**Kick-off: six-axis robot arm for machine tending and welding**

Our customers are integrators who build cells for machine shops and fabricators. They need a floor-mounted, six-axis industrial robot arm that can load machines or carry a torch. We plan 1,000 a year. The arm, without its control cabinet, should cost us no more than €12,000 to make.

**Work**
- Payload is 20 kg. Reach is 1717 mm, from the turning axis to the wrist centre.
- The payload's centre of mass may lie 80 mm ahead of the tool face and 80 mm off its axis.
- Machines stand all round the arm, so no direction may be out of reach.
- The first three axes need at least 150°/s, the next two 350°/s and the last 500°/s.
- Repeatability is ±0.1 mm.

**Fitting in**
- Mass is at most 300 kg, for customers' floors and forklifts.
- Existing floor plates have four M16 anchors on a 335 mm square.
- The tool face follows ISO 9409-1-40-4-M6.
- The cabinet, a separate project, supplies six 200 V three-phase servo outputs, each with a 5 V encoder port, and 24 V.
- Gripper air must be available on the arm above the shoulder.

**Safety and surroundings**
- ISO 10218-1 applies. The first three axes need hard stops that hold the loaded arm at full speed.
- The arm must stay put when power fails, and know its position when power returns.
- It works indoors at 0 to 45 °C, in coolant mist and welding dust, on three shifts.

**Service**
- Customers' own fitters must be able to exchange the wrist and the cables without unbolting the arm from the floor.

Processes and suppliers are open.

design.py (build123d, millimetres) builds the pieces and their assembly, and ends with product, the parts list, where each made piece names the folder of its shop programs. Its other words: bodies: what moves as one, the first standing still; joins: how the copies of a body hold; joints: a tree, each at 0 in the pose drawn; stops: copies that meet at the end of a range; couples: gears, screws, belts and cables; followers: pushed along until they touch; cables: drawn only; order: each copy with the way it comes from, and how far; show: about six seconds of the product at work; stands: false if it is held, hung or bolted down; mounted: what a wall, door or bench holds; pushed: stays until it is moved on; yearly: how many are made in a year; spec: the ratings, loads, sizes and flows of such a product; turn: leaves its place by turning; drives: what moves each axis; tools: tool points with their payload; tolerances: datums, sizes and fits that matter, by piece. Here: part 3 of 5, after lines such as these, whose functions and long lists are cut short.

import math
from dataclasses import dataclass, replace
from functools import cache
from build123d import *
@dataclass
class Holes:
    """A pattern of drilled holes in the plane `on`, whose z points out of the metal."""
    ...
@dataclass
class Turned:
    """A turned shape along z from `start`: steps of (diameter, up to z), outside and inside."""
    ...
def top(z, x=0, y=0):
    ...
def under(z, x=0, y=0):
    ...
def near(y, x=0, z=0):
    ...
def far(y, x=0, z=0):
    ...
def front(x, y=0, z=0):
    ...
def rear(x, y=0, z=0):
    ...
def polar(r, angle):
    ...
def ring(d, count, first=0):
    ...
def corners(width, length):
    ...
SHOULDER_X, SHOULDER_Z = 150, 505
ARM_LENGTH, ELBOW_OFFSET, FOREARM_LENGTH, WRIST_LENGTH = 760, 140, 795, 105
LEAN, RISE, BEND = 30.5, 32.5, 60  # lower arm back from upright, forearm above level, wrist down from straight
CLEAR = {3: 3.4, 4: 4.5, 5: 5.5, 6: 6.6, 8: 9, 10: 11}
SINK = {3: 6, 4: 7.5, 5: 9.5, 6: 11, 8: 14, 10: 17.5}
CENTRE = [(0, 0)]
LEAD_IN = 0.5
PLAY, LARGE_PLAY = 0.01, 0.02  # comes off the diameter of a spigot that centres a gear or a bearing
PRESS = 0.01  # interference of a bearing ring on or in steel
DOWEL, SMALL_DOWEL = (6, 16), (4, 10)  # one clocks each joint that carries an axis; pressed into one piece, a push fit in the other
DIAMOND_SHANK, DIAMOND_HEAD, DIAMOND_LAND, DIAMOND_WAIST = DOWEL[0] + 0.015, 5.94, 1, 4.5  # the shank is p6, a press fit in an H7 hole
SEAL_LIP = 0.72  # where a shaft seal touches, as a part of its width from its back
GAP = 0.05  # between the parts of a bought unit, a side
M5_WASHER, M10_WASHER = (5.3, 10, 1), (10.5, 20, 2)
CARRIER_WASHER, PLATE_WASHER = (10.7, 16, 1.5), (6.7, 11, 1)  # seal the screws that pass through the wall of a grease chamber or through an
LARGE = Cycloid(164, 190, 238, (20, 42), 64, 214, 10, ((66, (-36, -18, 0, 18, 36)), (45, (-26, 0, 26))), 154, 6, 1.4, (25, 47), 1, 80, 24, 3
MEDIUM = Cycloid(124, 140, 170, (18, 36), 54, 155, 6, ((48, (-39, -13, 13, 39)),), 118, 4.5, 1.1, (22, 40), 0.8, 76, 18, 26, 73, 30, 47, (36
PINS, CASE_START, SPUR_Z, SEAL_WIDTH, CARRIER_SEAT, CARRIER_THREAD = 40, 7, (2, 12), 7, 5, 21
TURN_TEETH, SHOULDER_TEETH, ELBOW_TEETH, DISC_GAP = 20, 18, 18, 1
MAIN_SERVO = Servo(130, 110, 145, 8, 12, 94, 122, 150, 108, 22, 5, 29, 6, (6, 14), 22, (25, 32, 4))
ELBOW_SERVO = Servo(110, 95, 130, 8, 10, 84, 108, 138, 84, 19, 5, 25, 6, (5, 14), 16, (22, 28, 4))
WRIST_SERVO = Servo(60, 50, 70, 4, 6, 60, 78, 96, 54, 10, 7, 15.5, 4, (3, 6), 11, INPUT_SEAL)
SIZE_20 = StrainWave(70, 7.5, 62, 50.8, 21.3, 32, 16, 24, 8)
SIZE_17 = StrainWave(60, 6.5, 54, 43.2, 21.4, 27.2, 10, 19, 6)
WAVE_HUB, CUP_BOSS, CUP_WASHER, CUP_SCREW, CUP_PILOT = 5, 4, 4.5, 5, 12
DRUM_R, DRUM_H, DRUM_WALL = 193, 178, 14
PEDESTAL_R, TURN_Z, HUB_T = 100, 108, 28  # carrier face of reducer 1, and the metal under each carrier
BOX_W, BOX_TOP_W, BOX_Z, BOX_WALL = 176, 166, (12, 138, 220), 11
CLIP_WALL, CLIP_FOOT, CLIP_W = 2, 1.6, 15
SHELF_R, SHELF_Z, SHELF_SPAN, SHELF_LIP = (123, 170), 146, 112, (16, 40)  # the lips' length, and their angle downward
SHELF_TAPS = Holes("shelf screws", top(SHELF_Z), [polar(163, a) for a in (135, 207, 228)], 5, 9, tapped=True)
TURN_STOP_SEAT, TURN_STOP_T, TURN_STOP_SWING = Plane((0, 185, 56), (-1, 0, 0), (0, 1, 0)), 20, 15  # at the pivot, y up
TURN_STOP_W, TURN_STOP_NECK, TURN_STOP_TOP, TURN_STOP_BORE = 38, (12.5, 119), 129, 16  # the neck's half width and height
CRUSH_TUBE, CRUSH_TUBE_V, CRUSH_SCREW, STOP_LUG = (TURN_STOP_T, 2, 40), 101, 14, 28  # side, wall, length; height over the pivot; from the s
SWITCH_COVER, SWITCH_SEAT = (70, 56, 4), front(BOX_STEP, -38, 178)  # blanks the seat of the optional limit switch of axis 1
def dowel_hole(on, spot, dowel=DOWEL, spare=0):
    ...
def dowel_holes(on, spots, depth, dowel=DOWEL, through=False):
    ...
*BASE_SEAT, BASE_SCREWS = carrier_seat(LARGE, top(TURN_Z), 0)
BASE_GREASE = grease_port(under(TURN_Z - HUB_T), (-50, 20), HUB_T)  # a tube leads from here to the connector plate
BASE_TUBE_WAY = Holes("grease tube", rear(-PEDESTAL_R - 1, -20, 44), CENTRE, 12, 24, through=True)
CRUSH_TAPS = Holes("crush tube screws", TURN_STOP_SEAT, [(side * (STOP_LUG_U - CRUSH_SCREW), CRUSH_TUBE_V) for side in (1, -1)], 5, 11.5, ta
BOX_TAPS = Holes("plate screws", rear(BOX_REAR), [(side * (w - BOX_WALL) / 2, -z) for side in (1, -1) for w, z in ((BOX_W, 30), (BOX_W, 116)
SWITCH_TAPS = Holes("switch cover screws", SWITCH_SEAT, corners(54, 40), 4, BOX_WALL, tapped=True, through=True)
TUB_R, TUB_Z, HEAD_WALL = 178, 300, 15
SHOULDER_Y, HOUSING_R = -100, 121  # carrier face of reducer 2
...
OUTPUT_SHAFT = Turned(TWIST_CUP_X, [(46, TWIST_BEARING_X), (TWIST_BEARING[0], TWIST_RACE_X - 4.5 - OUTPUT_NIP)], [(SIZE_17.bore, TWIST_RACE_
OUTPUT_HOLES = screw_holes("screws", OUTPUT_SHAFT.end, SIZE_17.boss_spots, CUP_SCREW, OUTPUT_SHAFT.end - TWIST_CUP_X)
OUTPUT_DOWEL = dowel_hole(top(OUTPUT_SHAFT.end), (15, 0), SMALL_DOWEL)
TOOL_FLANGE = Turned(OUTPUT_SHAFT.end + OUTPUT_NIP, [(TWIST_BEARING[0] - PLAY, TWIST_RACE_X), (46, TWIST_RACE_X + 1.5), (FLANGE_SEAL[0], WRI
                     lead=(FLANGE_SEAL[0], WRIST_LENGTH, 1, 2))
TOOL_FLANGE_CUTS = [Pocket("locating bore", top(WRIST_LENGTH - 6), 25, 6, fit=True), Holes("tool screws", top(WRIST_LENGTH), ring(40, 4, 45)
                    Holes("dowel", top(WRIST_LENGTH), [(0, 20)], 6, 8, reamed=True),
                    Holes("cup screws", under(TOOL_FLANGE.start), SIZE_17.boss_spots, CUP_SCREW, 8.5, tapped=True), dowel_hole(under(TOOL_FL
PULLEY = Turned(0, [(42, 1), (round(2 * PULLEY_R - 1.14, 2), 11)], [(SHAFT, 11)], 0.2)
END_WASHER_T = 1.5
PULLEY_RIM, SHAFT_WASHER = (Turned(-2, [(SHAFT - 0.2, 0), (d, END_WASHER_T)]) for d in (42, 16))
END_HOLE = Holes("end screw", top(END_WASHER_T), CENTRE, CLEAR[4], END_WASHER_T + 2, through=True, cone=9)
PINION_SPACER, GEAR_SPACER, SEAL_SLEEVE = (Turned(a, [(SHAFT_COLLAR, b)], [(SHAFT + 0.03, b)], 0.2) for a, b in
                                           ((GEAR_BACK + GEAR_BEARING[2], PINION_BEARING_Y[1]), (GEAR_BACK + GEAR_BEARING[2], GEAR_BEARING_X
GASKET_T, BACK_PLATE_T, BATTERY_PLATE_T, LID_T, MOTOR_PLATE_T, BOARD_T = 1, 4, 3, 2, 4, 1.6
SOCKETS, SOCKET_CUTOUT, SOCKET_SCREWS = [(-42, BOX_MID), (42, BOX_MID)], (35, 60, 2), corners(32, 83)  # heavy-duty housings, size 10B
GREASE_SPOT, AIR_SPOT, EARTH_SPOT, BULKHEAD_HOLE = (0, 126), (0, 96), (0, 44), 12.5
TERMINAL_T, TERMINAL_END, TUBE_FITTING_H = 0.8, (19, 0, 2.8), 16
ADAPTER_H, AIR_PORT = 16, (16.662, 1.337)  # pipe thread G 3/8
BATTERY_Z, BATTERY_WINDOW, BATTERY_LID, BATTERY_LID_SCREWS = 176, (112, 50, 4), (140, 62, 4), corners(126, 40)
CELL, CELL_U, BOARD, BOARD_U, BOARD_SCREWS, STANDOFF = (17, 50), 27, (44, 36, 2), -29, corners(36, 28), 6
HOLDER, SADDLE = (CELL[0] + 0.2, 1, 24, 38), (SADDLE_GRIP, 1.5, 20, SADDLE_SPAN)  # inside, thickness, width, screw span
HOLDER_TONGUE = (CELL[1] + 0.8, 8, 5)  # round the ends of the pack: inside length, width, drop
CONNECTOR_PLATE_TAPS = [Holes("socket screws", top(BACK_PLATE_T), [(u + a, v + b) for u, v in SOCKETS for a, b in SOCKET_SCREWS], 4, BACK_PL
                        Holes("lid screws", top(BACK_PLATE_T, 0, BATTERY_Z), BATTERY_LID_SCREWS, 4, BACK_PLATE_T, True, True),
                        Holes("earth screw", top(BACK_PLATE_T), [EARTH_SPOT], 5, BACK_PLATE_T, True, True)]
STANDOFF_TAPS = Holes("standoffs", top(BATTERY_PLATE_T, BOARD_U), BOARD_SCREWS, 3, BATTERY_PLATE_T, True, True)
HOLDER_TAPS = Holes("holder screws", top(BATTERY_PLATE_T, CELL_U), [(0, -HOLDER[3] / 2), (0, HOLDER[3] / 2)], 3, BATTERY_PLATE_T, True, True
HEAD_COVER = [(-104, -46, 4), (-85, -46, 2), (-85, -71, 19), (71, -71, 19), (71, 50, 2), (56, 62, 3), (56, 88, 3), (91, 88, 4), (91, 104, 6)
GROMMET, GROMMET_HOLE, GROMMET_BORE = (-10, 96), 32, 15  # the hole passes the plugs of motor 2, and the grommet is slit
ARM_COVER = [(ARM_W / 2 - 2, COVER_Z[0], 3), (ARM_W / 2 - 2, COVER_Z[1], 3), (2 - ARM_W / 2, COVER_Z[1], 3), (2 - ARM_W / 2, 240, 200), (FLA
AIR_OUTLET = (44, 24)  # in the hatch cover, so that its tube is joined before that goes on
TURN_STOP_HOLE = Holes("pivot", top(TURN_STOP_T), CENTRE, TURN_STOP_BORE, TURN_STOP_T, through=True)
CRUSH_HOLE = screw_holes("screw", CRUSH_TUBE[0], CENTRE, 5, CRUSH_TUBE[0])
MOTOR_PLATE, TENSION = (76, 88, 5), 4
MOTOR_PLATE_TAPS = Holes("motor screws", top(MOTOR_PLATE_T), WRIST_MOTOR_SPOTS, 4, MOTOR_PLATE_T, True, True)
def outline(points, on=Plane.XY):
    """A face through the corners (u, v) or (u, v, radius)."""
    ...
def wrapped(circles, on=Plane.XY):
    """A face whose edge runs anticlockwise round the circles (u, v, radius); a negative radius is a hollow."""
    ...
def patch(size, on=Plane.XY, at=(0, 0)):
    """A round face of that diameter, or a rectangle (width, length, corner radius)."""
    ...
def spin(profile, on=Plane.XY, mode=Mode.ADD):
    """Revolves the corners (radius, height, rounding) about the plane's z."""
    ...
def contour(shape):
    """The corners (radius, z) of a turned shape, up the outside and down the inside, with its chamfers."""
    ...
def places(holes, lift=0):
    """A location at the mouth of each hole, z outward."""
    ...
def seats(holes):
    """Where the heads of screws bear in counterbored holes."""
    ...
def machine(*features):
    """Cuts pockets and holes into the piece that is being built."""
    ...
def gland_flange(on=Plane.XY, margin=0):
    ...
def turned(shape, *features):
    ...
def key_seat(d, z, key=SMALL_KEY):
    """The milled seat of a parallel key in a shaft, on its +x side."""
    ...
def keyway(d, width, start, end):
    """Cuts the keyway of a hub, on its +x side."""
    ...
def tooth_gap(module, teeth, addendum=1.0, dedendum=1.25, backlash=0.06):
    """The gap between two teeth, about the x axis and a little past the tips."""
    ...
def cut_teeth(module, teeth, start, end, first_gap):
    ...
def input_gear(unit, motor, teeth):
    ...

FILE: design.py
@cache
def make_turn_input_gear():
    return input_gear(LARGE, MAIN_SERVO, TURN_TEETH)


@cache
def make_shoulder_input_gear():
    return input_gear(LARGE, MAIN_SERVO, SHOULDER_TEETH)


@cache
def make_elbow_input_gear():
    return input_gear(MEDIUM, ELBOW_SERVO, ELBOW_TEETH)


def cross_pin_hole(d):
    return dowel_holes(front(d / 2, 0, MITRE_BACK - 3.5), CENTRE, d, MITRE_PIN, True)


def mitre_gear(first_gap):
    """Its spiral teeth are drawn as straight stub teeth on the back cone."""
    cone, bore = MITRE_MODULE * MITRE_TEETH / math.sqrt(2), MITRE_BORE / 2
    back_cone = Plane((0, 0, cone * math.sqrt(2)), (1, 0, -1), (1, 0, 1))
    section = back_cone * tooth_gap(MITRE_MODULE, MITRE_TEETH * math.sqrt(2), 0.8, 1.0, MITRE_BACKLASH)
    gap = Solid.make_loft([section.transform_geometry(Matrix([[f, 0, 0, 0], [0, f, 0, 0], [0, 0, f, 0]])).outer_wire() for f in (0.55, 1.2)], True)
    with BuildPart() as gear:
        spin([(bore, MITRE_TOE), (9.5, MITRE_TOE), (13.2, 11.8), (13.2, 12.5), (10.7, 15), (MITRE_HUB / 2, 15), (MITRE_HUB / 2, MITRE_BACK), (bore, MITRE_BACK)])
        with PolarLocations(0, MITRE_TEETH, first_gap):
            add(gap, mode=Mode.SUBTRACT)
        machine(cross_pin_hole(MITRE_HUB))
    return gear.part


@cache
def make_bevel_pinion():
    return mitre_gear(0)


@cache
def make_bevel_gear():
    return mitre_gear(180 / MITRE_TEETH)


def mitre_shaft_cuts(shape):
    return end_tap(top(shape.end)), key_seat(SHAFT, shape.end - KEY_BACK), cross_pin_hole(MITRE_BORE + 1)


@cache
def make_pinion_shaft():
    return turned(PINION_SHAFT, *mitre_shaft_cuts(PINION_SHAFT))


@cache
def make_gear_shaft():
    return turned(GEAR_SHAFT, *mitre_shaft_cuts(GEAR_SHAFT))


@cache
def make_pulley():
    (width, depth), (_, flange), (od, end) = PULLEY_GROOVE, *PULLEY.outside
    with BuildPart() as pulley:
        spin(contour(PULLEY))
        with BuildSketch(top(flange)) as teeth:
            Circle(od / 2)
            with PolarLocations(od / 2 - depth + width / 2, PULLEY_TEETH):
                Circle(width / 2, mode=Mode.SUBTRACT)
            fillet(teeth.vertices().sort_by_distance((0, 0, 0))[-2 * PULLEY_TEETH:], PULLEY_TIP)
        extrude(patch(od + 1, top(flange)) - teeth.sketch, end - flange, mode=Mode.SUBTRACT)
        keyway(SHAFT, SMALL_KEY[0], 0, end)
    return pulley.part

def bend_shaft_keys():
    return [key_seat(SHAFT, z) for z in ((BEND_WAVE_Y + CAP_Y) / 2, BEND_SHAFT.end - KEY_BACK)]


def cup_washer(size):
    """Spreads the load of the flexspline's screws, and centres it on the output. The large one has a seat for the bend shaft's inner bearing."""
    pilot, seat, floor = [], [], CUP_WASHER - PILOT_BEARING[2]
    if size.bore > CUP_PILOT:
        pilot, seat = [(CUP_PILOT - PLAY, 0.5 - CUP_BOSS)], [(8, floor - 0.7), (10.5, floor), (PILOT_BEARING[1] - PRESS, CUP_WASHER)]
    return (Turned(-CUP_BOSS - 2.5, [*pilot, (size.bore - PLAY, 0), (size.boss, CUP_WASHER)], seat), screw_holes("screws", CUP_WASHER, size.boss_spots, CUP_SCREW, CUP_WASHER))


@cache
def make_turn_motor_plate():
    return turned(TURN_PLATE, TURN_MOTOR_TAPS, TURN_PLATE_GREASE, TURN_PLATE_HOLES)


@cache
def make_roll_shaft():
    return turned(ROLL_SHAFT, *ROLL_SHAFT_BORES, *ROLL_SHAFT_CUTS)


@cache
def make_roll_clamp_ring():
    return turned(ROLL_RING, *ROLL_RING_CUTS)


@cache
def make_roll_flange():
    return turned(ROLL_FLANGE, *ROLL_FLANGE_CUTS)


@cache
def make_roll_motor_plate():
    return turned(ROLL_PLATE, ROLL_PLATE_HOLES, ROLL_MOTOR_TAPS)


@cache
def make_bend_housing():
    return turned(BEND_HOUSING, CHEEK_HOLES, CHEEK_DOWEL_HOLE, BEND_SPLINE_TAPS)


@cache
def make_bend_cap():
    return turned(BEND_CAP, BEND_CAP_HOLES, BEND_GREASE)


@cache
def make_bend_shaft():
    return turned(BEND_SHAFT, end_tap(top(BEND_SHAFT.end)), *bend_shaft_keys())


@cache
def make_pinion_housing():
    return turned(PINION_HOUSING, *PINION_HOUSING_CUTS)


@cache
def make_gear_cartridge():
    return turned(CARTRIDGE, CARTRIDGE_HOLES)


@cache
def make_bend_hub():
    return turned(BEND_HUB, *BEND_HUB_CUTS)


@cache
def make_twist_housing():
    return turned(TWIST_HOUSING, *TWIST_HOUSING_CUTS, *TWIST_GREASE)


@cache
def make_twist_clamp_ring():
    return turned(TWIST_RING, *TWIST_RING_CUTS)


@cache
def make_output_shaft():
    r, z, section = TWIST_BEARING[0] / 2, TWIST_BEARING_X, contour(OUTPUT_SHAFT)
    root = section.index((r, z))
    with BuildPart() as shaft:
        with BuildSketch(Plane.XZ):
            with BuildLine():
                Polyline((r, z + 2 * OUTPUT_RELIEF), *section[root + 1:], *section[:root + 1])
                ThreePointArc((r, z), (r - OUTPUT_RELIEF, z + OUTPUT_RELIEF), (r, z + 2 * OUTPUT_RELIEF))
            make_face()
        revolve(axis=Axis.Z)
        machine(OUTPUT_HOLES, OUTPUT_DOWEL)
    return shaft.part


@cache
def make_tool_flange():
    return turned(TOOL_FLANGE, *TOOL_FLANGE_CUTS)


@cache
def make_pulley_rim():
    return turned(PULLEY_RIM, END_HOLE)


@cache
def make_shaft_washer():
    return turned(SHAFT_WASHER, END_HOLE)


@cache
def make_pinion_spacer():
    return turned(PINION_SPACER)


@cache
def make_gear_spacer():
    return turned(GEAR_SPACER)


@cache
def make_seal_sleeve():
    return turned(SEAL_SLEEVE)


@cache
def make_stop_bush():
    return turned(STOP_BUSH)


@cache
def make_crush_tube():
    """A length of square tube. Its cross hole starts the fold."""
    side, wall, length = CRUSH_TUBE
    end = rear(CRUSH_SCREW, 0, side / 2)
    with BuildPart() as tube:
        extrude(patch((side, side, wall + 1), end), length)
        extrude(patch((side - 2 * wall, side - 2 * wall, 1), end), length, mode=Mode.SUBTRACT)
        machine(CRUSH_HOLE)
    return tube.part


@cache
def make_large_cup_washer():
    return turned(*cup_washer(SIZE_20))


@cache
def make_small_cup_washer():
    return turned(*cup_washer(SIZE_17))


# ================================================================ sheet pieces
def pierced(face, *cutouts):
    """A flat blank: the face less its cut-outs (size, spots)."""
    return face.cut(*(patch(size, at=spot) for size, spots in cutouts for spot in spots)).face()


def mirrored(side):
    return side + [(-u, v, r) for u, v, r in side[::-1]]


def plate(blank, thickness, *taps):
    with BuildPart() as piece:
        extrude(blank, thickness, dir=(0, 0, 1))
        machine(*taps)
    return piece.part


def box_corners(inset):
    low, step, high = BOX_Z
    side = [(BOX_W / 2 - inset, low + inset, 9), (BOX_W / 2 - inset, step - inset - 6, 4), (BOX_TOP_W / 2 - inset, step - inset, 4), (BOX_TOP_W / 2 - inset, high - inset, 9)]
    return mirrored(side)


def box_blank():
    return pierced(outline(box_corners(0)), (CLEAR[4], [(u, -v) for u, v in BOX_TAPS.spots]))


def gasket_blank():
    return box_blank().cut(outline(box_corners(BOX_WALL))).face()


def connector_plate_blank():
    return pierced(box_blank(), (SOCKET_CUTOUT, SOCKETS), (BATTERY_WINDOW, [(0, BATTERY_Z)]), (BULKHEAD_HOLE, [AIR_SPOT, GREASE_SPOT]))


def battery_plate_blank():
    return pierced(patch(BATTERY_LID), (CLEAR[4], BATTERY_LID_SCREWS))


def head_cover_blank():
    sockets, encoder_lead = ((48, MAIN_SERVO.socket + 2, 2), [(-MAIN_SERVO.cap / 2 - 5, 0)]), ((8, 32, 3), [(-75, -16)])
    return pierced(outline(HEAD_COVER), (CLEAR[5], HEAD_COVER_TAPS.spots), (GROMMET_HOLE, [GROMMET]), (MAIN_SERVO.cap + 2, CENTRE), sockets, encoder_lead)


def switch_cover_blank():
    return pierced(patch(SWITCH_COVER), (CLEAR[4], SWITCH_TAPS.spots))


def drum_lid_blank():
    return pierced(patch(DRUM_LID), (CLEAR[5], DRUM_LID_TAPS.spots))


def arm_cover_blank():
    return pierced(outline(ARM_COVER), (CLEAR[5], ARM_COVER_TAPS.spots))


def motor_plate_blank():
    """Slots let the motor slide to tension its belt."""
    return pierced(patch(MOTOR_PLATE), (WRIST_SERVO.pilot + 0.3, CENTRE), ((CLEAR[4] + TENSION, CLEAR[4], CLEAR[4] / 2), PLATE_SPOTS))


def cheek_shim_blank():
    return pierced(patch(CHEEK_FLANGE[0]), (CHEEK_BORE + 0.5, CENTRE), (CLEAR[4], [*CHEEK_SPOTS, CHEEK_DOWEL]))


def hatch_cover_blank():
    return pierced(patch(HATCH_LID), (CLEAR[5], HATCH_TAPS.spots), (BULKHEAD_HOLE, [AIR_OUTLET]))


def turn_stop_blank():
    """Head and shoulders lean by the lever's swing, so that the dog and the crush tube meet them flat."""
    (neck, v), half, slope = TURN_STOP_NECK, TURN_STOP_W / 2, math.tan(math.radians(TURN_STOP_SWING))
    return outline(mirrored([(half, 2 - half, 16), (half, v - (half - neck) / slope, 20), (neck, v, 6), (neck + (TURN_STOP_TOP - v) * slope, TURN_STOP_TOP, 1)]))


def shelf_ends():
    """A frame at the middle of each end of the shelf's flat part, x along the loop and away from the shelf."""
    return [Rot(0, 0, 180 + side * SHELF_SPAN / 2) * Pos(sum(SHELF_R) / 2, 0) * Rot(0, 0, side * 90) for side in (1, -1)]


def shelf_flat():
    with BuildSketch() as flat:
        with BuildLine():
            for r, side in zip(SHELF_R, (1, -1)):
                CenterArc((0, 0), r, 180 - SHELF_SPAN / 2, SHELF_SPAN)
                Line(*(polar(reach, 180 + side * SHELF_SPAN / 2) for reach in SHELF_R))
        make_face()
    return pierced(flat.sketch.face(), (CLEAR[5], SHELF_TAPS.spots))


@cache
def make_loop_shelf():
    (length, angle), width = SHELF_LIP, SHELF_R[1] - SHELF_R[0]
    bend, edge = Axis((0, 0, -LID_T), (0, 1, 0)), outline(corners(width, LID_T), front(0, 0, LID_T / 2))
    with BuildPart() as shelf:
        extrude(shelf_flat(), LID_T, dir=(0, 0, 1))
        for end in shelf_ends():
            revolve(end * edge, bend.located(end), angle)
            extrude(end * edge.rotate(bend, angle), length)
    return shelf.part


@cache
def make_turn_stop():
    return plate(turn_stop_blank(), TURN_STOP_T, TURN_STOP_HOLE)


@cache
def make_hatch_cover():
    return plate(hatch_cover_blank(), LID_T)


@cache
def make_cheek_shim():
    return plate(cheek_shim_blank(), CHEEK_SHIM)


@cache
def make_box_gasket():
    return plate(gasket_blank(), GASKET_T)


@cache
def make_battery_gasket():
    return plate(pierced(battery_plate_blank(), (BATTERY_WINDOW, CENTRE)), GASKET_T)


@cache
def make_switch_cover():
    return plate(switch_cover_blank(), LID_T)


@cache
def make_drum_lid():
    return plate(drum_lid_blank(), LID_T)


@cache
def make_connector_plate():
    return plate(connector_plate_blank(), BACK_PLATE_T, *CONNECTOR_PLATE_TAPS)


@cache
def make_battery_plate():
    return plate(battery_plate_blank(), BATTERY_PLATE_T, STANDOFF_TAPS, HOLDER_TAPS)


@cache
def make_head_cover():
    return plate(head_cover_blank(), LID_T)


@cache
def make_arm_cover():
    return plate(arm_cover_blank(), LID_T)


@cache
def make_wrist_motor_plate():
    return plate(motor_plate_blank(), MOTOR_PLATE_T, MOTOR_PLATE_TAPS)


@cache
def make_battery_board():
    return plate(pierced(patch(BOARD), (3.2, BOARD_SCREWS)), BOARD_T)


def hat(inside, t, width, span, screw):
    """A strap bent over a cell or a cable, with a foot each side; its bends have a radius of one thickness."""
    half, foot = inside / 2, span / 2 + screw + 1
    side = [(half, inside, t), (half, 0, 2 * t), (foot, 0, 0), (foot, t, 0), (half + t, t, t), (half + t, inside + t, 2 * t)]
    with BuildPart() as strap:
        extrude(outline(mirrored(side), near(0)), width / 2, both=True)
        with GridLocations(span, 0, 2, 1):
            Hole(CLEAR[screw] / 2)
    return strap.part


@cache
def make_battery_holder():
    (height, t, *_), (length, width, drop) = HOLDER, HOLDER_TONGUE
    side = [(length / 2, height, t), (length / 2, height - drop, 0), (length / 2 + t, height - drop, 0), (length / 2 + t, height + t, 2 * t)]
    with BuildPart() as holder:
        add(hat(*HOLDER, 3))
        extrude(outline(mirrored(side), front(0)), width / 2, both=True)
    return holder.part


@cache
def make_conduit_saddle():
    return hat(*SADDLE, 5)


# ================================================================ bought units
def rod(d, start, end, at=(0, 0), mode=Mode.ADD):
    extrude(patch(d, top(start), at), end - start, mode=mode)


def bores(d, spots, start, end):
    extrude(Sketch([patch(d, top(start), spot) for spot in spots]), end - start, mode=Mode.SUBTRACT)


def hexagon(flats, start, end, mode=Mode.ADD):
    extrude(outline(ring(flats / math.cos(math.radians(30)), 6), top(start)), end - start, mode=mode)


def main_races(unit):
    """Inner and outer radius of a reducer's two main bearings, and where each begins and ends."""
    width = unit.length - unit.discs_z[1] - 3
    return unit.pin_circle / 2 - 4, unit.carrier / 2 + 3, ((unit.discs_z[0] - 1 - width, unit.discs_z[0] - 1), (unit.discs_z[1] + 1, unit.length - 2))


def post(unit, grow=0):
    """One of the two posts that join the carrier's plates, or with `grow` its window in a disc."""
    r = unit.pin_circle / 2
    return wrapped([(*polar(0.72 * r, 62), 0.09 * r + grow), (*polar(0.72 * r, 118), 0.09 * r + grow), (0, 0.42 * r, 0.09 * r + grow)])


@cache
def make_reducer_case(unit):
    (low, high), (_, race, _), body = unit.flange_z, main_races(unit), (unit.body - LARGE_PLAY) / 2
    with BuildPart() as case:
        spin([(race, CASE_START), (body, CASE_START), (body, low), (unit.flange / 2, low, 1), (unit.flange / 2, high), (body, high), (body, high + 6), (body - 1.6, high + 6),
              (body - 1.6, high + 8.7), (body, high + 8.7), (body, unit.length, 0.5), (race, unit.length), (race, unit.discs_z[1] + 1), (unit.pin_circle / 2 + 0.5, unit.discs_z[1] + 1),
              (unit.pin_circle / 2 + 0.5, unit.discs_z[0] - 1), (race, unit.discs_z[0] - 1)])
        with BuildSketch(top(unit.discs_z[0])):
            with PolarLocations(unit.pin_circle / 2, PINS):
                Circle(unit.pin / 2)
        extrude(amount=unit.discs_z[1] - unit.discs_z[0])
        machine(case_holes(unit), dowel_hole(top(high), (unit.case_pcd / 2, 0), spare=1))
    return case.part


def case_holes(unit):
    low, high = unit.flange_z
    return Holes("case screws", under(low), unit.case_spots, CLEAR[unit.case_screw], high - low, through=True, sink=(SINK[unit.case_screw], (high - low - 1) / 2))


@cache
def make_reducer_carrier(unit):
    (low, high), (race, _, (first, second)), r = unit.discs_z, main_races(unit), (unit.carrier - PLAY) / 2
    cranks = ring(2 * unit.crank, 2)
    with BuildPart() as carrier:
        spin([(0, 0), (r - 5.3, 0), (r - 5.3, 1.6), (r - 2.6, 1.6), (r - 2.6, 0), (r, 0, 0.5), (r, first[0] - GAP), (race - GAP, first[0] - GAP), (race - GAP, low - 0.3), (0, low - 0.3)])
        spin([(0, high + 0.3), (race - GAP, high + 0.3), (race - GAP, second[1] + GAP), (race + 4, second[1] + GAP), (race + 4, unit.length), (0, unit.length)])
        for side in (0, 180):
            extrude(Pos(0, 0, low - 1) * Rot(0, 0, side) * post(unit), high - low + 2)
        rod(24 * unit.module, 0, low, mode=Mode.SUBTRACT)
        rod(unit.hub + 3, high, unit.length, mode=Mode.SUBTRACT)
        bores(1.65 * unit.crank, cranks, 0, SPUR_Z[1] + 0.2)
        bores(unit.journal + 2 * GAP, cranks, 0, unit.length)
        bores(10, unit.carrier_spots(), 0, CARRIER_THREAD)
        bores(DOWEL[0], [polar(*unit.dowel)], 0, DOWEL[1] / 2 + 1)
    return carrier.part


@cache
def make_main_bearing(unit):
    inner, outer, ((start, end), _) = main_races(unit)
    with BuildPart() as bearing:
        spin([(inner, 0), (outer, 0), (outer, end - start), (inner, end - start)])
    return bearing.part


@cache
def make_crankshaft(unit, input_teeth):
    """Spur gear, journals and two eccentrics, with their needle cages."""
    teeth, (low, high) = unit.teeth - input_teeth, unit.discs_z
    with BuildPart() as crank:
        rod(unit.module * (teeth + 2), *SPUR_Z)
        cut_teeth(unit.module, teeth, *SPUR_Z, 0)
        rod(unit.journal, SPUR_Z[1], unit.length - 1)
        rod(unit.cam, low, (low + high - DISC_GAP) / 2, (unit.throw, 0))
        rod(unit.cam, (low + high + DISC_GAP) / 2, high, (-unit.throw, 0))
    return crank.part


@cache
def make_cycloid_disc(unit):
    r, e, lobes = unit.pin_circle / 2, unit.throw, PINS - 1

    def edge_point(t):
        along = Vector(polar(r, t + 90)) - polar(e * PINS, PINS * t + 90)
        return Vector(polar(r, t)) - polar(e, PINS * t) + along.normalized().rotate(Axis.Z, 90) * (unit.pin / 2 + 2 * GAP)

    thickness = (unit.discs_z[1] - unit.discs_z[0] - DISC_GAP) / 2
    with BuildPart() as disc:
        with BuildSketch():
            with BuildLine():
                for lobe in range(lobes):
                    Spline(*(edge_point(360 * (lobe + f) / lobes) for f in (0, 0.03, 0.08, 0.18, 0.33, 0.5, 0.67, 0.82, 0.92, 0.97, 1)))
            make_face()
        extrude(amount=thickness)
        bores(26 * unit.module, CENTRE, 0, thickness)
        bores(unit.cam + 2 * GAP, ring(2 * unit.crank, 2), 0, thickness)
        for side in (0, 180):
            extrude(Rot(0, 0, side) * post(unit, e + 0.6), thickness, mode=Mode.SUBTRACT)
    return disc.part


def motor_races(motor):
    return 2, motor.stator_end - motor.ear


@cache
def make_motor_frame(motor):
    ears, flute = ring(motor.pcd, 4, 45), SINK[motor.screw]
    corner = motor.frame / 2 - ears[0][0]
    with BuildPart() as frame:
        rod((motor.frame, motor.frame, corner), 0, motor.stator_end)
        bores((2 * flute + corner, 2 * flute + corner, flute / 2), corners(motor.frame + flute - corner, motor.frame + flute - corner), motor.ear, motor.stator_end)
        rod(motor.pilot - PLAY, -3, 0)
        bores(CLEAR[motor.screw], ears, 0, motor.ear)
        bores(motor.shaft + 4, CENTRE, -3, motor.stator_end)
        bores(2.4 * motor.shaft, CENTRE, 2, motor.stator_end - 2)
        bores(0.86 * motor.frame, CENTRE, motor.ear, motor.stator_end - motor.ear)
        bores(motor.seal[1], CENTRE, -3, motor.seal[2] - 3)
    return frame.part


def sleeve(bore, outside, start, end):
    with BuildPart() as piece:
        spin([(bore / 2, start), (outside / 2, start), (outside / 2, end), (bore / 2, end)])
    return piece.part


@cache
def make_motor_stator(motor):
    return sleeve(motor.frame / 2 + 1, 0.86 * motor.frame, motor.ear + 2, motor.stator_end - motor.ear - 2)


@cache
def make_motor_bearing(motor):
    return sleeve(motor.shaft + 3 + 2 * GAP, 2.4 * motor.shaft, 0, motor.ear - 2)


def motor_key_z(motor):
    return -motor.shoulder - 1.25 - motor.key[1] / 2


@cache
def make_motor_rotor(motor):
    with BuildPart() as rotor:
        rod(motor.shaft - 0.02, -motor.shaft_end, -motor.shoulder)
        rod(motor.shaft + 3, -motor.shoulder, motor.brake_end + 6)
        rod(motor.shaft + 7, motor.ear + GAP, motor.stator_end - motor.ear - GAP)
        rod(motor.frame / 2, motor.ear + 6, motor.stator_end - motor.ear - 6)  # magnets
        rod(0.7 * motor.cap, motor.stator_end + 0.3, motor.stator_end + 3.7)  # brake disc
        rod(0.5 * motor.cap, motor.brake_end + 5, motor.brake_end + 6)  # code disc
        bores(motor.end_screw, CENTRE, -motor.shaft_end, 3 * motor.end_screw - motor.shaft_end)
        machine(key_seat(motor.shaft, motor_key_z(motor), motor.key))
    return rotor.part


def motor_plugs(motor):
    """Where the power and the encoder cable meet their plugs."""
    x = -(motor.frame + motor.socket) / 2
    return Vector(x, 0, (motor.stator_end + motor.brake_end) / 2), Vector(x, 0, (motor.brake_end + motor.length) / 2)


def plug(motor, at):
    extrude(patch((motor.socket, motor.socket, 2), front(at.X - motor.socket / 4, 0, at.Z)), -at.X + motor.socket / 4 - 0.45 * motor.cap)


@cache
def make_motor_brake(motor):
    with BuildPart() as brake:
        rod(motor.cap, motor.stator_end, motor.brake_end)
        plug(motor, motor_plugs(motor)[0])
        bores(0.7 * motor.cap + 2, CENTRE, motor.stator_end, motor.stator_end + 4)
        bores(motor.shaft + 5, CENTRE, motor.stator_end, motor.brake_end)
    return brake.part


@cache
def make_motor_encoder(motor):
    r, start, end = motor.cap / 2, motor.brake_end, motor.length
    with BuildPart() as encoder:
        spin([(0.7 * r, start), (r, start), (r, end, 0.15 * r), (0, end), (0, start + 7), (0.7 * r, start + 7)])
        plug(motor, motor_plugs(motor)[1])
    return encoder.part


@cache
def make_circular_spline(size):
    with BuildPart() as spline:
        add(sleeve(size.pitch_d + 2 * GAP, size.od - PLAY, 0, size.width))
        bores(CLEAR[3], size.spline_spots, 0, size.width)
    return spline.part


@cache
def make_flexspline(size):
    r, low, boss = size.pitch_d / 2, -size.cup, size.boss / 2
    with BuildPart() as cup:
        spin([(size.bore / 2, low), (boss, low), (boss, low + 0.8), (r - 0.3, low + 0.8, 2), (r - 0.3, -1), (r, 0), (r, size.width), (r - 0.9, size.width),
              (r - 0.9, low + 1.4, 1.4), (boss, low + 1.4), (boss, low + CUP_BOSS), (size.bore / 2, low + CUP_BOSS)])
        bores(CLEAR[CUP_SCREW], size.boss_spots, low, low + CUP_BOSS)
    return cup.part


@cache
def make_wave_generator(size):
    r, w = size.pitch_d / 2 - 1, size.width
    with BuildPart() as generator:
        spin([(SHAFT / 2 + 0.01, 0), (r, 0, LEAD_IN), (r, w - 0.3, LEAD_IN), (r - 1.5, w - 0.3), (r - 1.5, w - 2), (r - 5, w - 2), (r - 5, w - 0.3), (9, w - 0.3), (9, w + WAVE_HUB), (SHAFT / 2 + 0.01, w + WAVE_HUB)])
        keyway(SHAFT, SMALL_KEY[0], 0, w + WAVE_HUB)
    return generator.part


@cache
def make_inner_ring(size):
    bore, outside, width = size
    return sleeve(bore, bore + 0.36 * (outside - bore), 0, width)


@cache
def make_outer_ring(size):
    bore, outside, width = size
    return sleeve(bore + 0.36 * (outside - bore) + 2 * GAP, outside, 0, width)


@cache
def make_oil_seal(shaft, outside, width):
    # Its rubber jacket is 0.2 larger than the bore and its lip 1 smaller than the shaft; both are drawn as fitted
    r, h = shaft / 2, (outside - shaft) / 2
    section = [(1, 0), (1, 1), (0.75, 1), (0.75, 0.3), (0.35, 0.3), (0.35, 0.92), (0.2, 0.92), (0, SEAL_LIP), (0.18, 0.3), (0.18, 0)]
    with BuildPart() as seal:
        spin([(r + a * h, b * width) for a, b in section])
    return seal.part


@cache
def make_o_ring(bore):
    with BuildPart() as o_ring:
        Torus(bore / 2 + 1, 1)
    return o_ring.part


@cache
def make_belt(span):
    """Round two equal pulleys, at the origin and at x = span."""
    half = span + math.pi * PULLEY_R

    def inside(s, depth):
        side, s = divmod(s % (2 * half), half)
        r = PULLEY_R - 0.52 - depth
        point = Vector(s, r) if s < span else Vector(span, 0) + polar(r, 90 - math.degrees((s - span) / PULLEY_R))
        return Vector(span, 0) - point if side else point

    tooth = [(-1.45, 0), (-1.3, 1.2), (-0.6, 1.9), (0.6, 1.9), (1.3, 1.2), (1.45, 0)]
    teeth = Wire.make_polygon([inside(k * BELT_PITCH + s, depth) for k in range(round(2 * half / BELT_PITCH)) for s, depth in tooth])
    with BuildPart() as belt:
        extrude(Face(wrapped([(0, 0, PULLEY_R + 1.2), (span, 0, PULLEY_R + 1.2)]).outer_wire(), [teeth]), BELT_W, dir=(0, 0, 1))
    return belt.part


@cache
def make_key(width, length):
    with BuildPart() as key:
        rod((length, width, width / 2), 0, width)
    return key.part

@cache
def make_screw(name):
    """A socket screw by its standard's name: cap head, button head or countersunk."""
    standard, size = name.split(" M")
    d, length = map(int, size.split("x"))
    r, key = d / 2, {3: 2.5, 4: 3, 5: 4, 6: 5, 8: 6, 10: 8, 12: 10}[d]
    if standard == "ISO4762":
        rim = {3: 5.5, 4: 7, 5: 8.5, 6: 10, 8: 13, 10: 16, 12: 18}[d] / 2
        head = [(r, 0), (rim, 0), (rim, 0.9 * d), (rim - 0.1 * d, d), (0, d)]
    elif standard == "ISO7380":
        head, key = [(r, 0), (0.95 * d, 0), (0.95 * d, 0.08 * d), (0.86 * d, 0.22 * d), (0.38 * d, 0.55 * d), (0, 0.55 * d)], 0.6 * d
    else:
        head, key = [(r, -0.62 * d), (1.12 * d, 0), (0, 0)], 0.6 * d
    with BuildPart() as screw:
        spin([(0, -length), (0.8 * r, -length), (r, 0.2 * r - length), *head])
        hexagon(key, head[-1][1] - 0.4 * d, head[-1][1], Mode.SUBTRACT)
    return screw.part


@cache
def make_washer(bore, outside, thickness):
    return sleeve(bore, outside, 0, thickness)


@cache
def make_plug(d):
    with BuildPart() as screw_plug:
        rod(d, -8, 0)
        hexagon(d + 2, 0, 0.5 * d)
    return screw_plug.part


@cache
def make_port_plug():
    with BuildPart() as screw_plug:
        spin([(0, -6), (2.4, -6), (3, -5.4), (3, 0), (0, 0)])
        hexagon(3, -2.3, 0, Mode.SUBTRACT)
    return screw_plug.part


@cache
def make_dowel(d, length):
    return turned(Turned(0, [(d, length)], edge=d / 10))


@cache
def make_diamond_pin():
    """A round shank that is pressed in, and a relieved head whose two lands face along y."""
    (d, length), land, waist = DOWEL, DIAMOND_LAND / 2, DIAMOND_WAIST / 2
    reach = math.sqrt((DIAMOND_HEAD / 2) ** 2 - land ** 2)
    with BuildPart() as pin:
        rod(DIAMOND_SHANK, 0, length / 2)
        rod(DIAMOND_HEAD, length / 2, length)
        ends = pin.edges().filter_by(GeomType.CIRCLE).sort_by(Axis.Z)
        chamfer([ends[0], ends[-1]], d / 10)
        for side in (1, -1):
            relief = [(side * u, v) for u, v in ((waist, 0), (land, reach), (land, d), (d, d), (d, -d), (land, -d), (land, -reach))]
            extrude(outline(relief, top(length / 2)), length / 2, mode=Mode.SUBTRACT)
    return pin.part


@cache
def make_eye_bolt():
    with BuildPart() as eye:
        spin([(0, -17), (5, -17), (5, 0), (12.5, 0), (12.5, 3), (8, 8), (0, 8)])
        with Locations(near(0, 0, 23)):
            Torus(17.5, 4.5)
    return eye.part


@cache
def make_stop_pad():
    d, height, stud = STOP_PAD
    with BuildPart() as pad:
        spin([(0, -stud), (4, -stud), (4, 0), (d / 2, 0), (d / 2, height, 3), (0, height)])
    return pad.part


@cache
def make_grommet():
    r = GROMMET_HOLE / 2
    with BuildPart() as grommet:
        spin([(GROMMET_BORE / 2, -2.5, 1), (r + 3, -2.5, 1), (r + 3, 0), (r, 0), (r, LID_T), (r + 3, LID_T), (r + 3, LID_T + 2.5, 1), (GROMMET_BORE / 2, LID_T + 2.5, 1)])
    return grommet.part


@cache
def make_rubber_bush(bore, hole, length):
    """Grips a tube or a bundle."""
    r = hole / 2  # its ribs stand 1 mm proud when it is free, and are drawn as squeezed in the hole
    with BuildPart() as bush:
        spin([(bore / 2, -length), (r, -length, 1), (r, 0), (bore / 2, 0, 1)])
    return bush.part


@cache
def make_window_liner():
    length, width, _ = ROLL_WINDOW
    with BuildPart() as liner:
        rod(ROLL_WINDOW, 3, CABLE_WINDOW.height + 2)
        bores((length - 5, width - 5, (width - 5) / 2), CENTRE, 0, CABLE_WINDOW.height + 2)
        fillet(liner.edges().filter_by(Axis.Z, reverse=True), 1.1)
    return liner.part


@cache
def make_blanking_plug():
    r = NECK_BORE / 2  # its ribs are drawn as squeezed in the hole
    with BuildPart() as cap:
        spin([(0, -1), (r - 4, -1), (r - 4, -10), (r, -10, 1), (r, 0), (r + 2, 0), (r + 2, 2, 1), (0, 2)])
    return cap.part


@cache
def make_conduit_gland():
    (collar, height), (recess, depth), r = GLAND_COLLAR, GRIP_COLLAR, CONDUIT_D / 2
    tooth = [(r, height - 7), (r - 1.5, height - 7), (r, height - 4)]  # catches in a corrugation
    with BuildPart() as gland:
        extrude(gland_flange(), GLAND_FLANGE, dir=(0, 0, 1))
        spin([(0, 0), (collar / 2, 0), (collar / 2, height, 1.5), (0, height)])
        spin([(0, 0), (recess / 2, 0), (recess / 2, depth), (GRIP_BORE / 2 + 1, depth), (GRIP_BORE / 2 + 1, GLAND_FLANGE), (r, GLAND_FLANGE), *tooth, (r, height), (0, height)], mode=Mode.SUBTRACT)
        bores(CLEAR[5], GLAND_SPOTS, 0, GLAND_FLANGE)
    return gland.part


@cache
def make_harness_grip():
    (collar, t), r = GRIP_COLLAR, GLAND_D / 2  # it is drawn as squeezed, with one bore for all the cables
    with BuildPart() as grip:
        spin([(GRIP_BORE / 2, -GRIP_LENGTH, 1.5), (r, -GRIP_LENGTH, 1), (r, 0), (collar / 2, 0), (collar / 2, t), (GRIP_BORE / 2, t, 1)])
    return grip.part


@cache
def make_clip(bore, arm):
    r = bore / 2 + CLIP_WALL
    with BuildPart() as clip:
        extrude(patch(2 * r, near(0, arm, r)), CLIP_W / 2, both=True)
        rod((arm + 4, 13, 2), 0, CLIP_FOOT, (arm / 2 - 4, 0))
        extrude(patch(bore, near(0, arm, r)), 8, both=True, mode=Mode.SUBTRACT)
        bores(CLEAR[5], CENTRE, 0, 2)
    return clip.part


@cache
def make_wrist_connector():
    (width, height, length), (*plug_size, plug_length) = WRIST_SOCKET, WRIST_PLUG  # socket and plug are drawn mated, as one
    mouth = near(-length / 2, ROLL_CLIP_ARM, height / 2)
    with BuildPart() as connector:
        extrude(patch((width, height, 1), mouth), -length)
        extrude(patch((*plug_size, 1), mouth), plug_length)
        extrude(patch((6, 4, 0.5), mouth, (0, height / 2)), plug_length, both=True)  # latch
        rod((ROLL_CLIP_ARM, 13, 2), 0, CLIP_FOOT, (2, 0))
        bores(CLEAR[5], CENTRE, 0, CLIP_FOOT)
    return connector.part


@cache
def make_main_connector(columns):
    with BuildPart() as socket:
        rod((43, 93, 4), 0, 4)
        rod((40, 70, 5), 4, 28)
        rod((34, 58, 2), -20, 0)
        bores((34, 62, 3), CENTRE, 18, 28)
        bores(CLEAR[4], SOCKET_SCREWS, 0, 4)
        bores(15 / columns, [(28 * ((i + 0.5) / columns - 0.5), 7.5 * (j - 3)) for i in range(columns) for j in range(7)], 12, 18)
        extrude(outline([(-23, -4), (-19, -4), (-19, 37), (19, 37), (19, -4), (23, -4), (23, 39, 2), (-23, 39, 2)], top(20, 0, -2)), 6)  # locking lever
    return socket.part


@cache
def make_port_adapter(flats, port):
    with BuildPart() as adapter:
        hexagon(flats, 0, ADAPTER_H)
        rod(12, -12, 0)
        bores(6, CENTRE, -12, 4)
        bores(port, CENTRE, 4, ADAPTER_H)
    return adapter.part


@cache
def make_tube_fitting():
    with BuildPart() as fitting:
        hexagon(12, 0, TUBE_FITTING_H)
        rod(10, -8, 0)
        bores(4, CENTRE, -8, 2)
        bores(6, CENTRE, 2, TUBE_FITTING_H)
    return fitting.part


@cache
def make_nut(d, flats, height, collar=0):
    with BuildPart() as nut:
        hexagon(flats, 0, height)
        spin([(0, 0), (flats / 2, 0), (0.6 * flats, 0.12 * flats), (0.6 * flats, height - 0.12 * flats), (flats / 2, height), (0, height)], mode=Mode.INTERSECT)
        if collar:
            rod(flats - 0.5, height, height + collar)
        bores(d, CENTRE, 0, height + collar)
    return nut.part


@cache
def make_ring_terminal():
    length, _, radius = TERMINAL_END
    with BuildPart() as terminal:
        extrude(wrapped([(0, 0, 5), (length - 8, 0, 1.5)]), TERMINAL_T, dir=(0, 0, 1))
        spin([(1.6, 0), (radius, 0), (radius, 9), (0, 9), (0, 7), (1.6, 7)], rear(length, 0, radius + 0.1))
        bores(5.3, CENTRE, 0, TERMINAL_T)
    return terminal.part


@cache
def make_standoff():
    with BuildPart() as standoff:
        hexagon(5.5, 0, STANDOFF)
        rod(3, -3, 0)
        bores(3, CENTRE, 0.7, STANDOFF)
    return standoff.part


@cache
def make_battery():
    with BuildPart() as cell:
        Cylinder(CELL[0] / 2, CELL[1], rotation=(0, 90, 0))
    return cell.part


# ================================================================ where each copy sits, in the order of assembly
HOME = Location()
ARM = Pos(SHOULDER_X, 0, SHOULDER_Z) * Rot(0, -LEAN, 0)
CASING = Pos((ARM * Pos(0, 0, ARM_LENGTH)).position) * Rot(0, -RISE, 0)
FOREARM = CASING * Pos(0, 0, ELBOW_OFFSET)
FORK = FOREARM * Pos(FOREARM_LENGTH, 0, 0)
WRIST = FORK * Rot(0, BEND, 0)
FLIP = Rot(180, 0, 0)
PLACES, BODIES, HINGES, COUPLES, JOINS = {}, {"base": []}, [], [], []


def up(z):
    return Pos(0, 0, z)


def way(at, sign=1):
    return [round(sign * v, 6) for v in at.z_axis.direction]


def place(body, piece, *locations):
    """Adds copies of a piece to a body, and returns their names."""
    known = PLACES.setdefault(piece, [])
    names = [f"{piece}-{len(known) + k}" for k in range(1, len(locations) + 1)]
    known += locations
    BODIES.setdefault(body, []).extend(names)
    return names


def put(copies, at, travel=40):
    """A step of the order: the copies come in along the z of `at`, from below if travel is negative."""
    return {"put": copies, "from": way(at, math.copysign(1, travel)), "travel": abs(travel)}


def fit(body, piece, *locations, travel=40):
    return put(place(body, piece, *locations), locations[0], travel)


def pressed(body, piece, at, into, travel=40, join="press"):
    step = fit(body, piece, at, travel=travel)
    JOINS.append([step["put"][0], into, join])
    return step


def dowel(body, frame, hole, into, piece="Dowel"):
    step = fit(body, piece, *on(frame, places(hole, -hole.depth)), travel=20)
    JOINS.extend([copy, into, "press"] for copy in step["put"])
    return step


def diamond_pin(body, frame, hole, into):
    """It goes in with its relieved sides toward the reducer's axis and away from it."""
    ((u, v),) = hole.spots
    return pressed(body, "Diamond pin", frame * places(hole, -hole.depth)[0] * Rot(0, 0, math.degrees(math.atan2(v, u))), into, 20)


def group(name, steps, at, travel):
    return [{"group": name, "steps": steps}, put(["@" + name], at, travel)]


def hinge(name, on, at, **more):
    HINGES.append({"name": name, "type": "hinge", "on": on, "moves": name, "at": list(at.position), "axis": way(at), **more})


def bearing(name, inner, outer, pressed_into, at, travel=40):
    """Both rings go in together, each with its body. A ring that is not pressed in is a close fit."""
    rings = [place(body, f"{name} {side} ring", at)[0] for body, side in ((inner, "inner"), (outer, "outer"))]
    if pressed_into:
        JOINS.append([rings[1], pressed_into, "press"])
    return put(rings, at, travel)


def servo(kind, motor, body, rotor, at, shaft):
    """Steps that lay out a motor and key its shaft."""
    hinge(rotor, body, at)
    unit = [copy for part in ("frame", "stator", "brake", "encoder") for copy in place(body, f"{kind} motor {part}", at)]
    unit += place(body, f"{kind} motor bearing", *(at * up(z) for z in motor_races(motor))) + place(rotor, f"{kind} motor rotor", shaft)
    unit += place(body, f"{kind} motor seal", at * up(motor.seal[2] - 3) * FLIP)
    return [{"put": unit}, fit(rotor, f"{kind} key", shaft * key_seat(motor.shaft, motor_key_z(motor), motor.key).floor.location, travel=10)]


def main_drive(axis, kind, unit, motor, teeth, at, clock, case_body, carrier_body, sense, plugs=0):
    """Steps that make ready the reducer and the motor of a main axis; clock is the carrier's angle in its case."""
    carrier, name, spur = at * Rot(0, 0, clock), axis.title(), (unit.teeth - teeth) / teeth
    crank_angle, rotor = -PINS * clock, f"{axis} rotor"
    parts = place(case_body, f"{kind} reducer case", at) + place(carrier_body, f"{kind} reducer carrier", carrier)
    parts += place(case_body, f"{kind} reducer bearing", *(at * up(z) for z, _ in main_races(unit)[2]))
    parts += place(case_body, f"{kind} reducer seal", at * up(CASE_START))
    cranks, output = [], parts[1 if axis == "shoulder" else 0]
    for k, side, z in ((1, 1, unit.discs_z[0]), (2, -1, (sum(unit.discs_z) + DISC_GAP) / 2)):
        crank, disc, pin = f"{axis} crank {k}", f"{axis} disc {k}", carrier * Pos(side * unit.crank, 0, 0)
        throw = Pos(*polar(side * unit.throw, crank_angle), z)
        cranks += place(crank, f"{name} reducer crankshaft", pin * Rot(0, 0, crank_angle))
        parts += [cranks[-1], *place(disc, f"{kind} reducer disc", carrier * throw * Rot(0, 0, 90 - 90 * side))]
        hinge(crank, carrier_body, pin)
        hinge(disc, crank, pin * throw)
        COUPLES.append({"follows": disc, "drive": axis, "ratio": -sense * PINS, "between": [parts[-1], output], "unit": True})
        COUPLES.append({"follows": crank, "drive": disc, "ratio": -1, "between": [cranks[-1], parts[-1]], "unit": True})
    reducer = [{"put": parts}, fit(case_body, f"{kind} case O-ring", at * up(unit.flange_z[1] + 7.35)), fit(carrier_body, f"{kind} carrier O-ring", at * up(0.6), travel=-20)]
    shaft, flange = carrier * Rot(0, 0, -spur * crank_angle), at * up(unit.motor_z) * Rot(0, 0, plugs)
    drive = servo(kind, motor, case_body, rotor, flange, shaft * up(unit.motor_z))
    drive += [fit(rotor, f"{name} input gear", shaft, travel=-40), *with_washers(rotor, f"{kind} gear", PLATE_WASHER, [shaft * up(SPUR_Z[0] - 1) * FLIP], 80, "Gear")]
    # The teeth give -spur; the second term is the carrier's own turn in the case that holds the motor
    COUPLES.append({"follows": rotor, "drive": f"{axis} crank 1", "ratio": -spur - 1 / PINS, "between": [f"{name} input gear-1", cranks[0]]})
    return reducer, drive


def on(frame, locations):
    return [frame * at for at in locations]


def with_washers(body, kind, washer, locations, travel, washer_kind=None):
    """Screws, each with a washer under its head."""
    return [fit(body, f"{washer_kind or kind} washer", *locations, travel=travel), fit(body, f"{kind} screw", *(at * up(washer[2]) for at in locations), travel=travel)]


def shaft_end(body, washer, at):
    return [fit(body, washer, at, travel=20), fit(body, "Shaft end screw", at * up(END_WASHER_T), travel=20)]


def flexspline(body, kind, size, at, screw):
    washer = at * up(CUP_BOSS - size.cup)
    return [fit(body, f"{kind} flexspline", at, travel=60), fit(body, f"{kind} cup washer", washer, travel=60),
            fit(body, screw, *on(washer, places(cup_washer(size)[1])), travel=70)]


TURN_AT, SHOULDER_AT, ELBOW_AT = up(TURN_Z), far(SHOULDER_Y, SHOULDER_X, SHOULDER_Z).location, CASING * far(ELBOW_Y).location
ROLL_AT, BEND_AT, PINION_AT, TWIST_AT = FOREARM * front(0).location, FORK * far(0).location, WRIST * near(0).location, WRIST * front(0).location
hinge("turn", "base", TURN_AT, moves="head", range=[-180, 180])
hinge("shoulder", "head", SHOULDER_AT, moves="arm", range=[LEAN - 110, LEAN + 155])
# The controller counts the elbow against the horizon, +255 to -165 degrees; the range here is against the lower arm
hinge("elbow", "arm", ELBOW_AT * FLIP, moves="casing", range=[LEAN - RISE - 90, LEAN - RISE + 155])
hinge("roll", "casing", ROLL_AT * up(ROLL_BEARING_X), moves="forearm", range=[-200, 200])
hinge("bend", "forearm", BEND_AT, moves="wrist", range=[-140 - BEND, 140 - BEND])
hinge("twist", "wrist", TWIST_AT * up(TWIST_BEARING_X), moves="flange", range=[-360, 360])
TURN_REDUCER, TURN_DRIVE = main_drive("turn", "Main", LARGE, MAIN_SERVO, TURN_TEETH, TURN_AT, 0, "head", "base", 1)
SHOULDER_REDUCER, SHOULDER_DRIVE = main_drive("shoulder", "Main", LARGE, MAIN_SERVO, SHOULDER_TEETH, SHOULDER_AT, SHOULDER_CLOCK - LEAN, "head", "arm", -1)
ELBOW_REDUCER, ELBOW_DRIVE = main_drive("elbow", "Elbow", MEDIUM, ELBOW_SERVO, ELBOW_TEETH, ELBOW_AT, ELBOW_CLOCK + RISE - LEAN, "casing", "arm", -1, 180)


def base_and_head():
    plate_at = up(TURN_MOTOR_Z)
    drive = [fit("head", "Turn motor plate", plate_at), pressed("head", "Main oil seal", plate_at * up(-5) * FLIP, "Turn motor plate-1", -20),
             fit("head", "Main case O-ring", plate_at * up(-7.65)), fit("head", "Grease plug", *on(plate_at, places(TURN_PLATE_GREASE))),
             *group("turn motor", TURN_DRIVE, HOME, 100), fit("head", "Main motor screw", *on(plate_at, places(TURN_MOTOR_TAPS, MAIN_SERVO.ear)), travel=170)]
    head = [fit("head", "Turning head", HOME), diamond_pin("head", HOME, TURN_CASE_SEAT[-1], "Turning head-1"), diamond_pin("head", HOME, SHOULDER_CASE_SEAT[-1], "Turning head-1"),
            {"put": place("head", "Harness clip", places(HEAD_CLIP_TAP)[0] * Rot(0, 0, 225)), "path": [[0, 0, 3], [80, 80, 0], [0, 0, 470]]},
            fit("head", "Saddle screw", *places(HEAD_CLIP_TAP, CLIP_FOOT), travel=470),
            fit("head", "Harness clip", LOOP_CLIP, travel=60), fit("head", "Saddle screw", LOOP_CLIP * up(CLIP_FOOT), travel=60),
            *group("turn drive", drive, HOME, -200), *with_washers("head", "Motor plate", PLATE_WASHER, on(plate_at, seats(TURN_PLATE_HOLES)), 60),
            *group("turn reducer", TURN_REDUCER, HOME, -80), fit("head", "Main case screw", *on(TURN_AT, seats(case_holes(LARGE)))),
            pressed("head", "Main oil seal", SHOULDER_MOTOR.location * up(-5) * FLIP, "Turning head-1", -30), fit("head", "Grease plug", *places(HEAD_GREASE))]
    cover = [fit("head", "Head cover", up(TUB_Z)), pressed("head", "Grommet", Pos(*GROMMET, TUB_Z), "Head cover-1", join="snap")]
    bush, pivot = pressed("base", "Tube bush", BASE_TUBE_WAY.on.offset(-5).location, "Base-1"), TURN_STOP_SEAT.location
    hinge("turn stop", "base", pivot, range=[0, 2 * TURN_STOP_SWING])
    return [fit("base", "Base", HOME), {"put": bush["put"], "path": [[-25, 0, 0], [0, 0, DRUM_H]]}, diamond_pin("base", HOME, BASE_SEAT[-1], "Base-1"),
            fit("base", "Loop shelf", up(SHELF_Z), travel=60), fit("base", "Shelf screw", *places(SHELF_TAPS, LID_T), travel=60),
            *group("head", head, HOME, 120), *with_washers("base", "Carrier", CARRIER_WASHER, seats(BASE_SCREWS), 130), fit("base", "Tube fitting", *places(BASE_GREASE), travel=100),
            fit("base", "Harness clip", BASE_CLIP, travel=110), fit("base", "Saddle screw", BASE_CLIP * up(CLIP_FOOT), travel=110),
            fit("base", "Earth terminal", BASE_TERMINAL, travel=110), fit("base", "Frame earth screw", BASE_TERMINAL * up(TERMINAL_T), travel=110),
            fit("base", "Crush tube", *(at * Rot(0, 0, angle) for at, angle in zip(places(CRUSH_TAPS), (0, 180)))), fit("base", "Crush tube screw", *places(CRUSH_TAPS, CRUSH_TUBE[0])),
            {"put": place("turn stop", "Turn stop", pivot * Rot(0, 0, -TURN_STOP_SWING)), "path": [[8, 0, 0], [0, 0, -13.5], [0, 50, 0]]},
            fit("base", "Stop bush", pivot), *with_washers("base", "Stop", M10_WASHER, [pivot * up(STOP_BUSH.end)], 50),
            *group("head cover", cover, HOME, 60), fit("head", "Head cover screw", *places(HEAD_COVER_TAPS, LID_T)),
            fit("head", "Eye bolt", *(places(taps)[0] for taps in EYE_TAPS)), *(fit("head", "Stop pad", *places(taps)) for taps in STOP_TAPS)]


def shoulder():
    arm = [fit("arm", "Lower arm", ARM), *(diamond_pin("arm", ARM, seat[-1], "Lower arm-1") for seat in (ARM_SHOULDER_SEAT, ARM_ELBOW_SEAT))]
    return [*group("shoulder reducer", SHOULDER_REDUCER, SHOULDER_AT, -120), fit("head", "Main case screw", *on(SHOULDER_AT, seats(case_holes(LARGE))), travel=60),
            *group("lower arm", arm, SHOULDER_AT, -80), *with_washers("arm", "Carrier", CARRIER_WASHER, on(ARM, seats(ARM_SHOULDER_SCREWS)), 100),
            fit("arm", "Grease plug", *(ARM * places(port)[0] for port in ARM_GREASE)), *group("shoulder motor", SHOULDER_DRIVE, SHOULDER_AT, 140),
            fit("head", "Main motor screw", *places(SHOULDER_MOTOR_TAPS, MAIN_SERVO.ear), travel=150)]


def elbow():
    spline, motor = (ROLL_AT * up(x) * FLIP for x in (ROLL_SPLINE_X, ROLL_MOTOR_X))
    stops = [step for k, seat in enumerate(STOP_PIN_SEATS, 1) for step in (pressed("casing", "Stop pin", CASING * seat.floor.location, "Elbow casing-1"),
                                                                           pressed("casing", "Stop sleeve", CASING * seat.floor.location * up(seat.height), f"Stop pin-{k}"))]
    clamp = [fit("casing", "Roll clamp ring", ROLL_AT), pressed("casing", "Nose seal", ROLL_AT * up(ROLL_RING.inside[0][1]) * FLIP, "Roll clamp ring-1")]
    drive = [*servo("Wrist", WRIST_SERVO, "casing", "roll rotor", motor * Rot(0, 0, -90), motor), fit("roll rotor", "Large wave generator", spline, travel=-30),
             *shaft_end("roll rotor", "Shaft washer", spline * FLIP)]
    COUPLES.append({"follows": "roll rotor", "drive": "roll", "ratio": 80, "between": ["Large wave generator-1", "Large flexspline-1"], "unit": True})
    shaft = [fit("forearm", "Roll shaft", ROLL_AT), dowel("forearm", ROLL_AT, ROLL_DOWEL, "Roll shaft-1"), pressed("forearm", "Window liner", ROLL_AT * CABLE_WINDOW.floor.location, "Roll shaft-1"),
             fit("forearm", "Loop clip", SHAFT_CLIP), fit("forearm", "Saddle screw", SHAFT_CLIP * up(CLIP_FOOT))]
    casing = [fit("casing", "Elbow casing", CASING), pressed("casing", "Elbow oil seal", CASING * ELBOW_MOTOR.location * up(-5) * FLIP, "Elbow casing-1", -80),
              *stops, diamond_pin("casing", CASING, ELBOW_CASE_SEAT[-1], "Elbow casing-1"),
              *group("elbow reducer", ELBOW_REDUCER, ELBOW_AT, -100), fit("casing", "Elbow case screw", *on(ELBOW_AT, seats(case_holes(MEDIUM)))),
              *group("elbow motor", ELBOW_DRIVE, ELBOW_AT, 160), fit("casing", "Main motor screw", *on(CASING, places(ELBOW_MOTOR_TAPS, ELBOW_SERVO.ear)), travel=150),
              *group("roll shaft", shaft, ROLL_AT, 210),
              bearing("Roll bearing", "forearm", "casing", None, ROLL_AT * up(ROLL_BEARING_X)),
              dowel("casing", CASING, ROLL_RING_DOWEL, "Elbow casing-1", "Small dowel"), *group("roll clamp ring", clamp, ROLL_AT, 30), fit("casing", "Clamp ring screw", *on(ROLL_AT, seats(ROLL_RING_HOLES))),
              bearing("Tail bearing", "forearm", "casing", None, ROLL_AT * up(TAIL_BEARING_X), -70),
              pressed("casing", "Main oil seal", ROLL_AT * up(ROLL_SEAL_X) * FLIP, "Elbow casing-1", 60),
              *flexspline("forearm", "Large", SIZE_20, spline, "Cup screw"), fit("casing", "Large circular spline", spline), fit("casing", "Roll motor plate", motor),
              fit("casing", "Roll spline screw", *on(motor, seats(ROLL_PLATE_HOLES))), *group("roll motor", drive, motor, 40),
              fit("casing", "Roll motor screw", *on(motor, places(ROLL_MOTOR_TAPS, WRIST_SERVO.ear)), travel=100),
              *(fit("casing", "Small grease plug", *on(CASING, places(port))) for port in ROLL_GREASE), fit("casing", "Grease plug", *on(CASING, places(CASING_GREASE))),
              fit("casing", "Wrist connector", WRIST_CONNECTOR), fit("casing", "Loop clip", LEDGE_CLIP), fit("casing", "Saddle screw", *(at * up(CLIP_FOOT) for at in (WRIST_CONNECTOR, LEDGE_CLIP)))]
    JOINS.append(["Tail bearing inner ring-1", "Roll shaft-1", "press"])  # the outer ring slides in its seat as the casing grows
    return [*group("elbow", casing, ELBOW_AT, 60), *with_washers("arm", "Carrier", CARRIER_WASHER, on(ARM, seats(ARM_ELBOW_SCREWS)), 80)]


def mitre_shaft(body, shaft, gear, at, travel):
    steps = [fit(body, shaft, at), pressed(body, gear, at, f"{shaft}-1", -20), pressed(body, "Gear pin", at * places(cross_pin_hole(MITRE_PIN[1]), -MITRE_PIN[1])[0], f"{shaft}-1", 20)]
    return group(shaft.lower(), steps, at, travel)
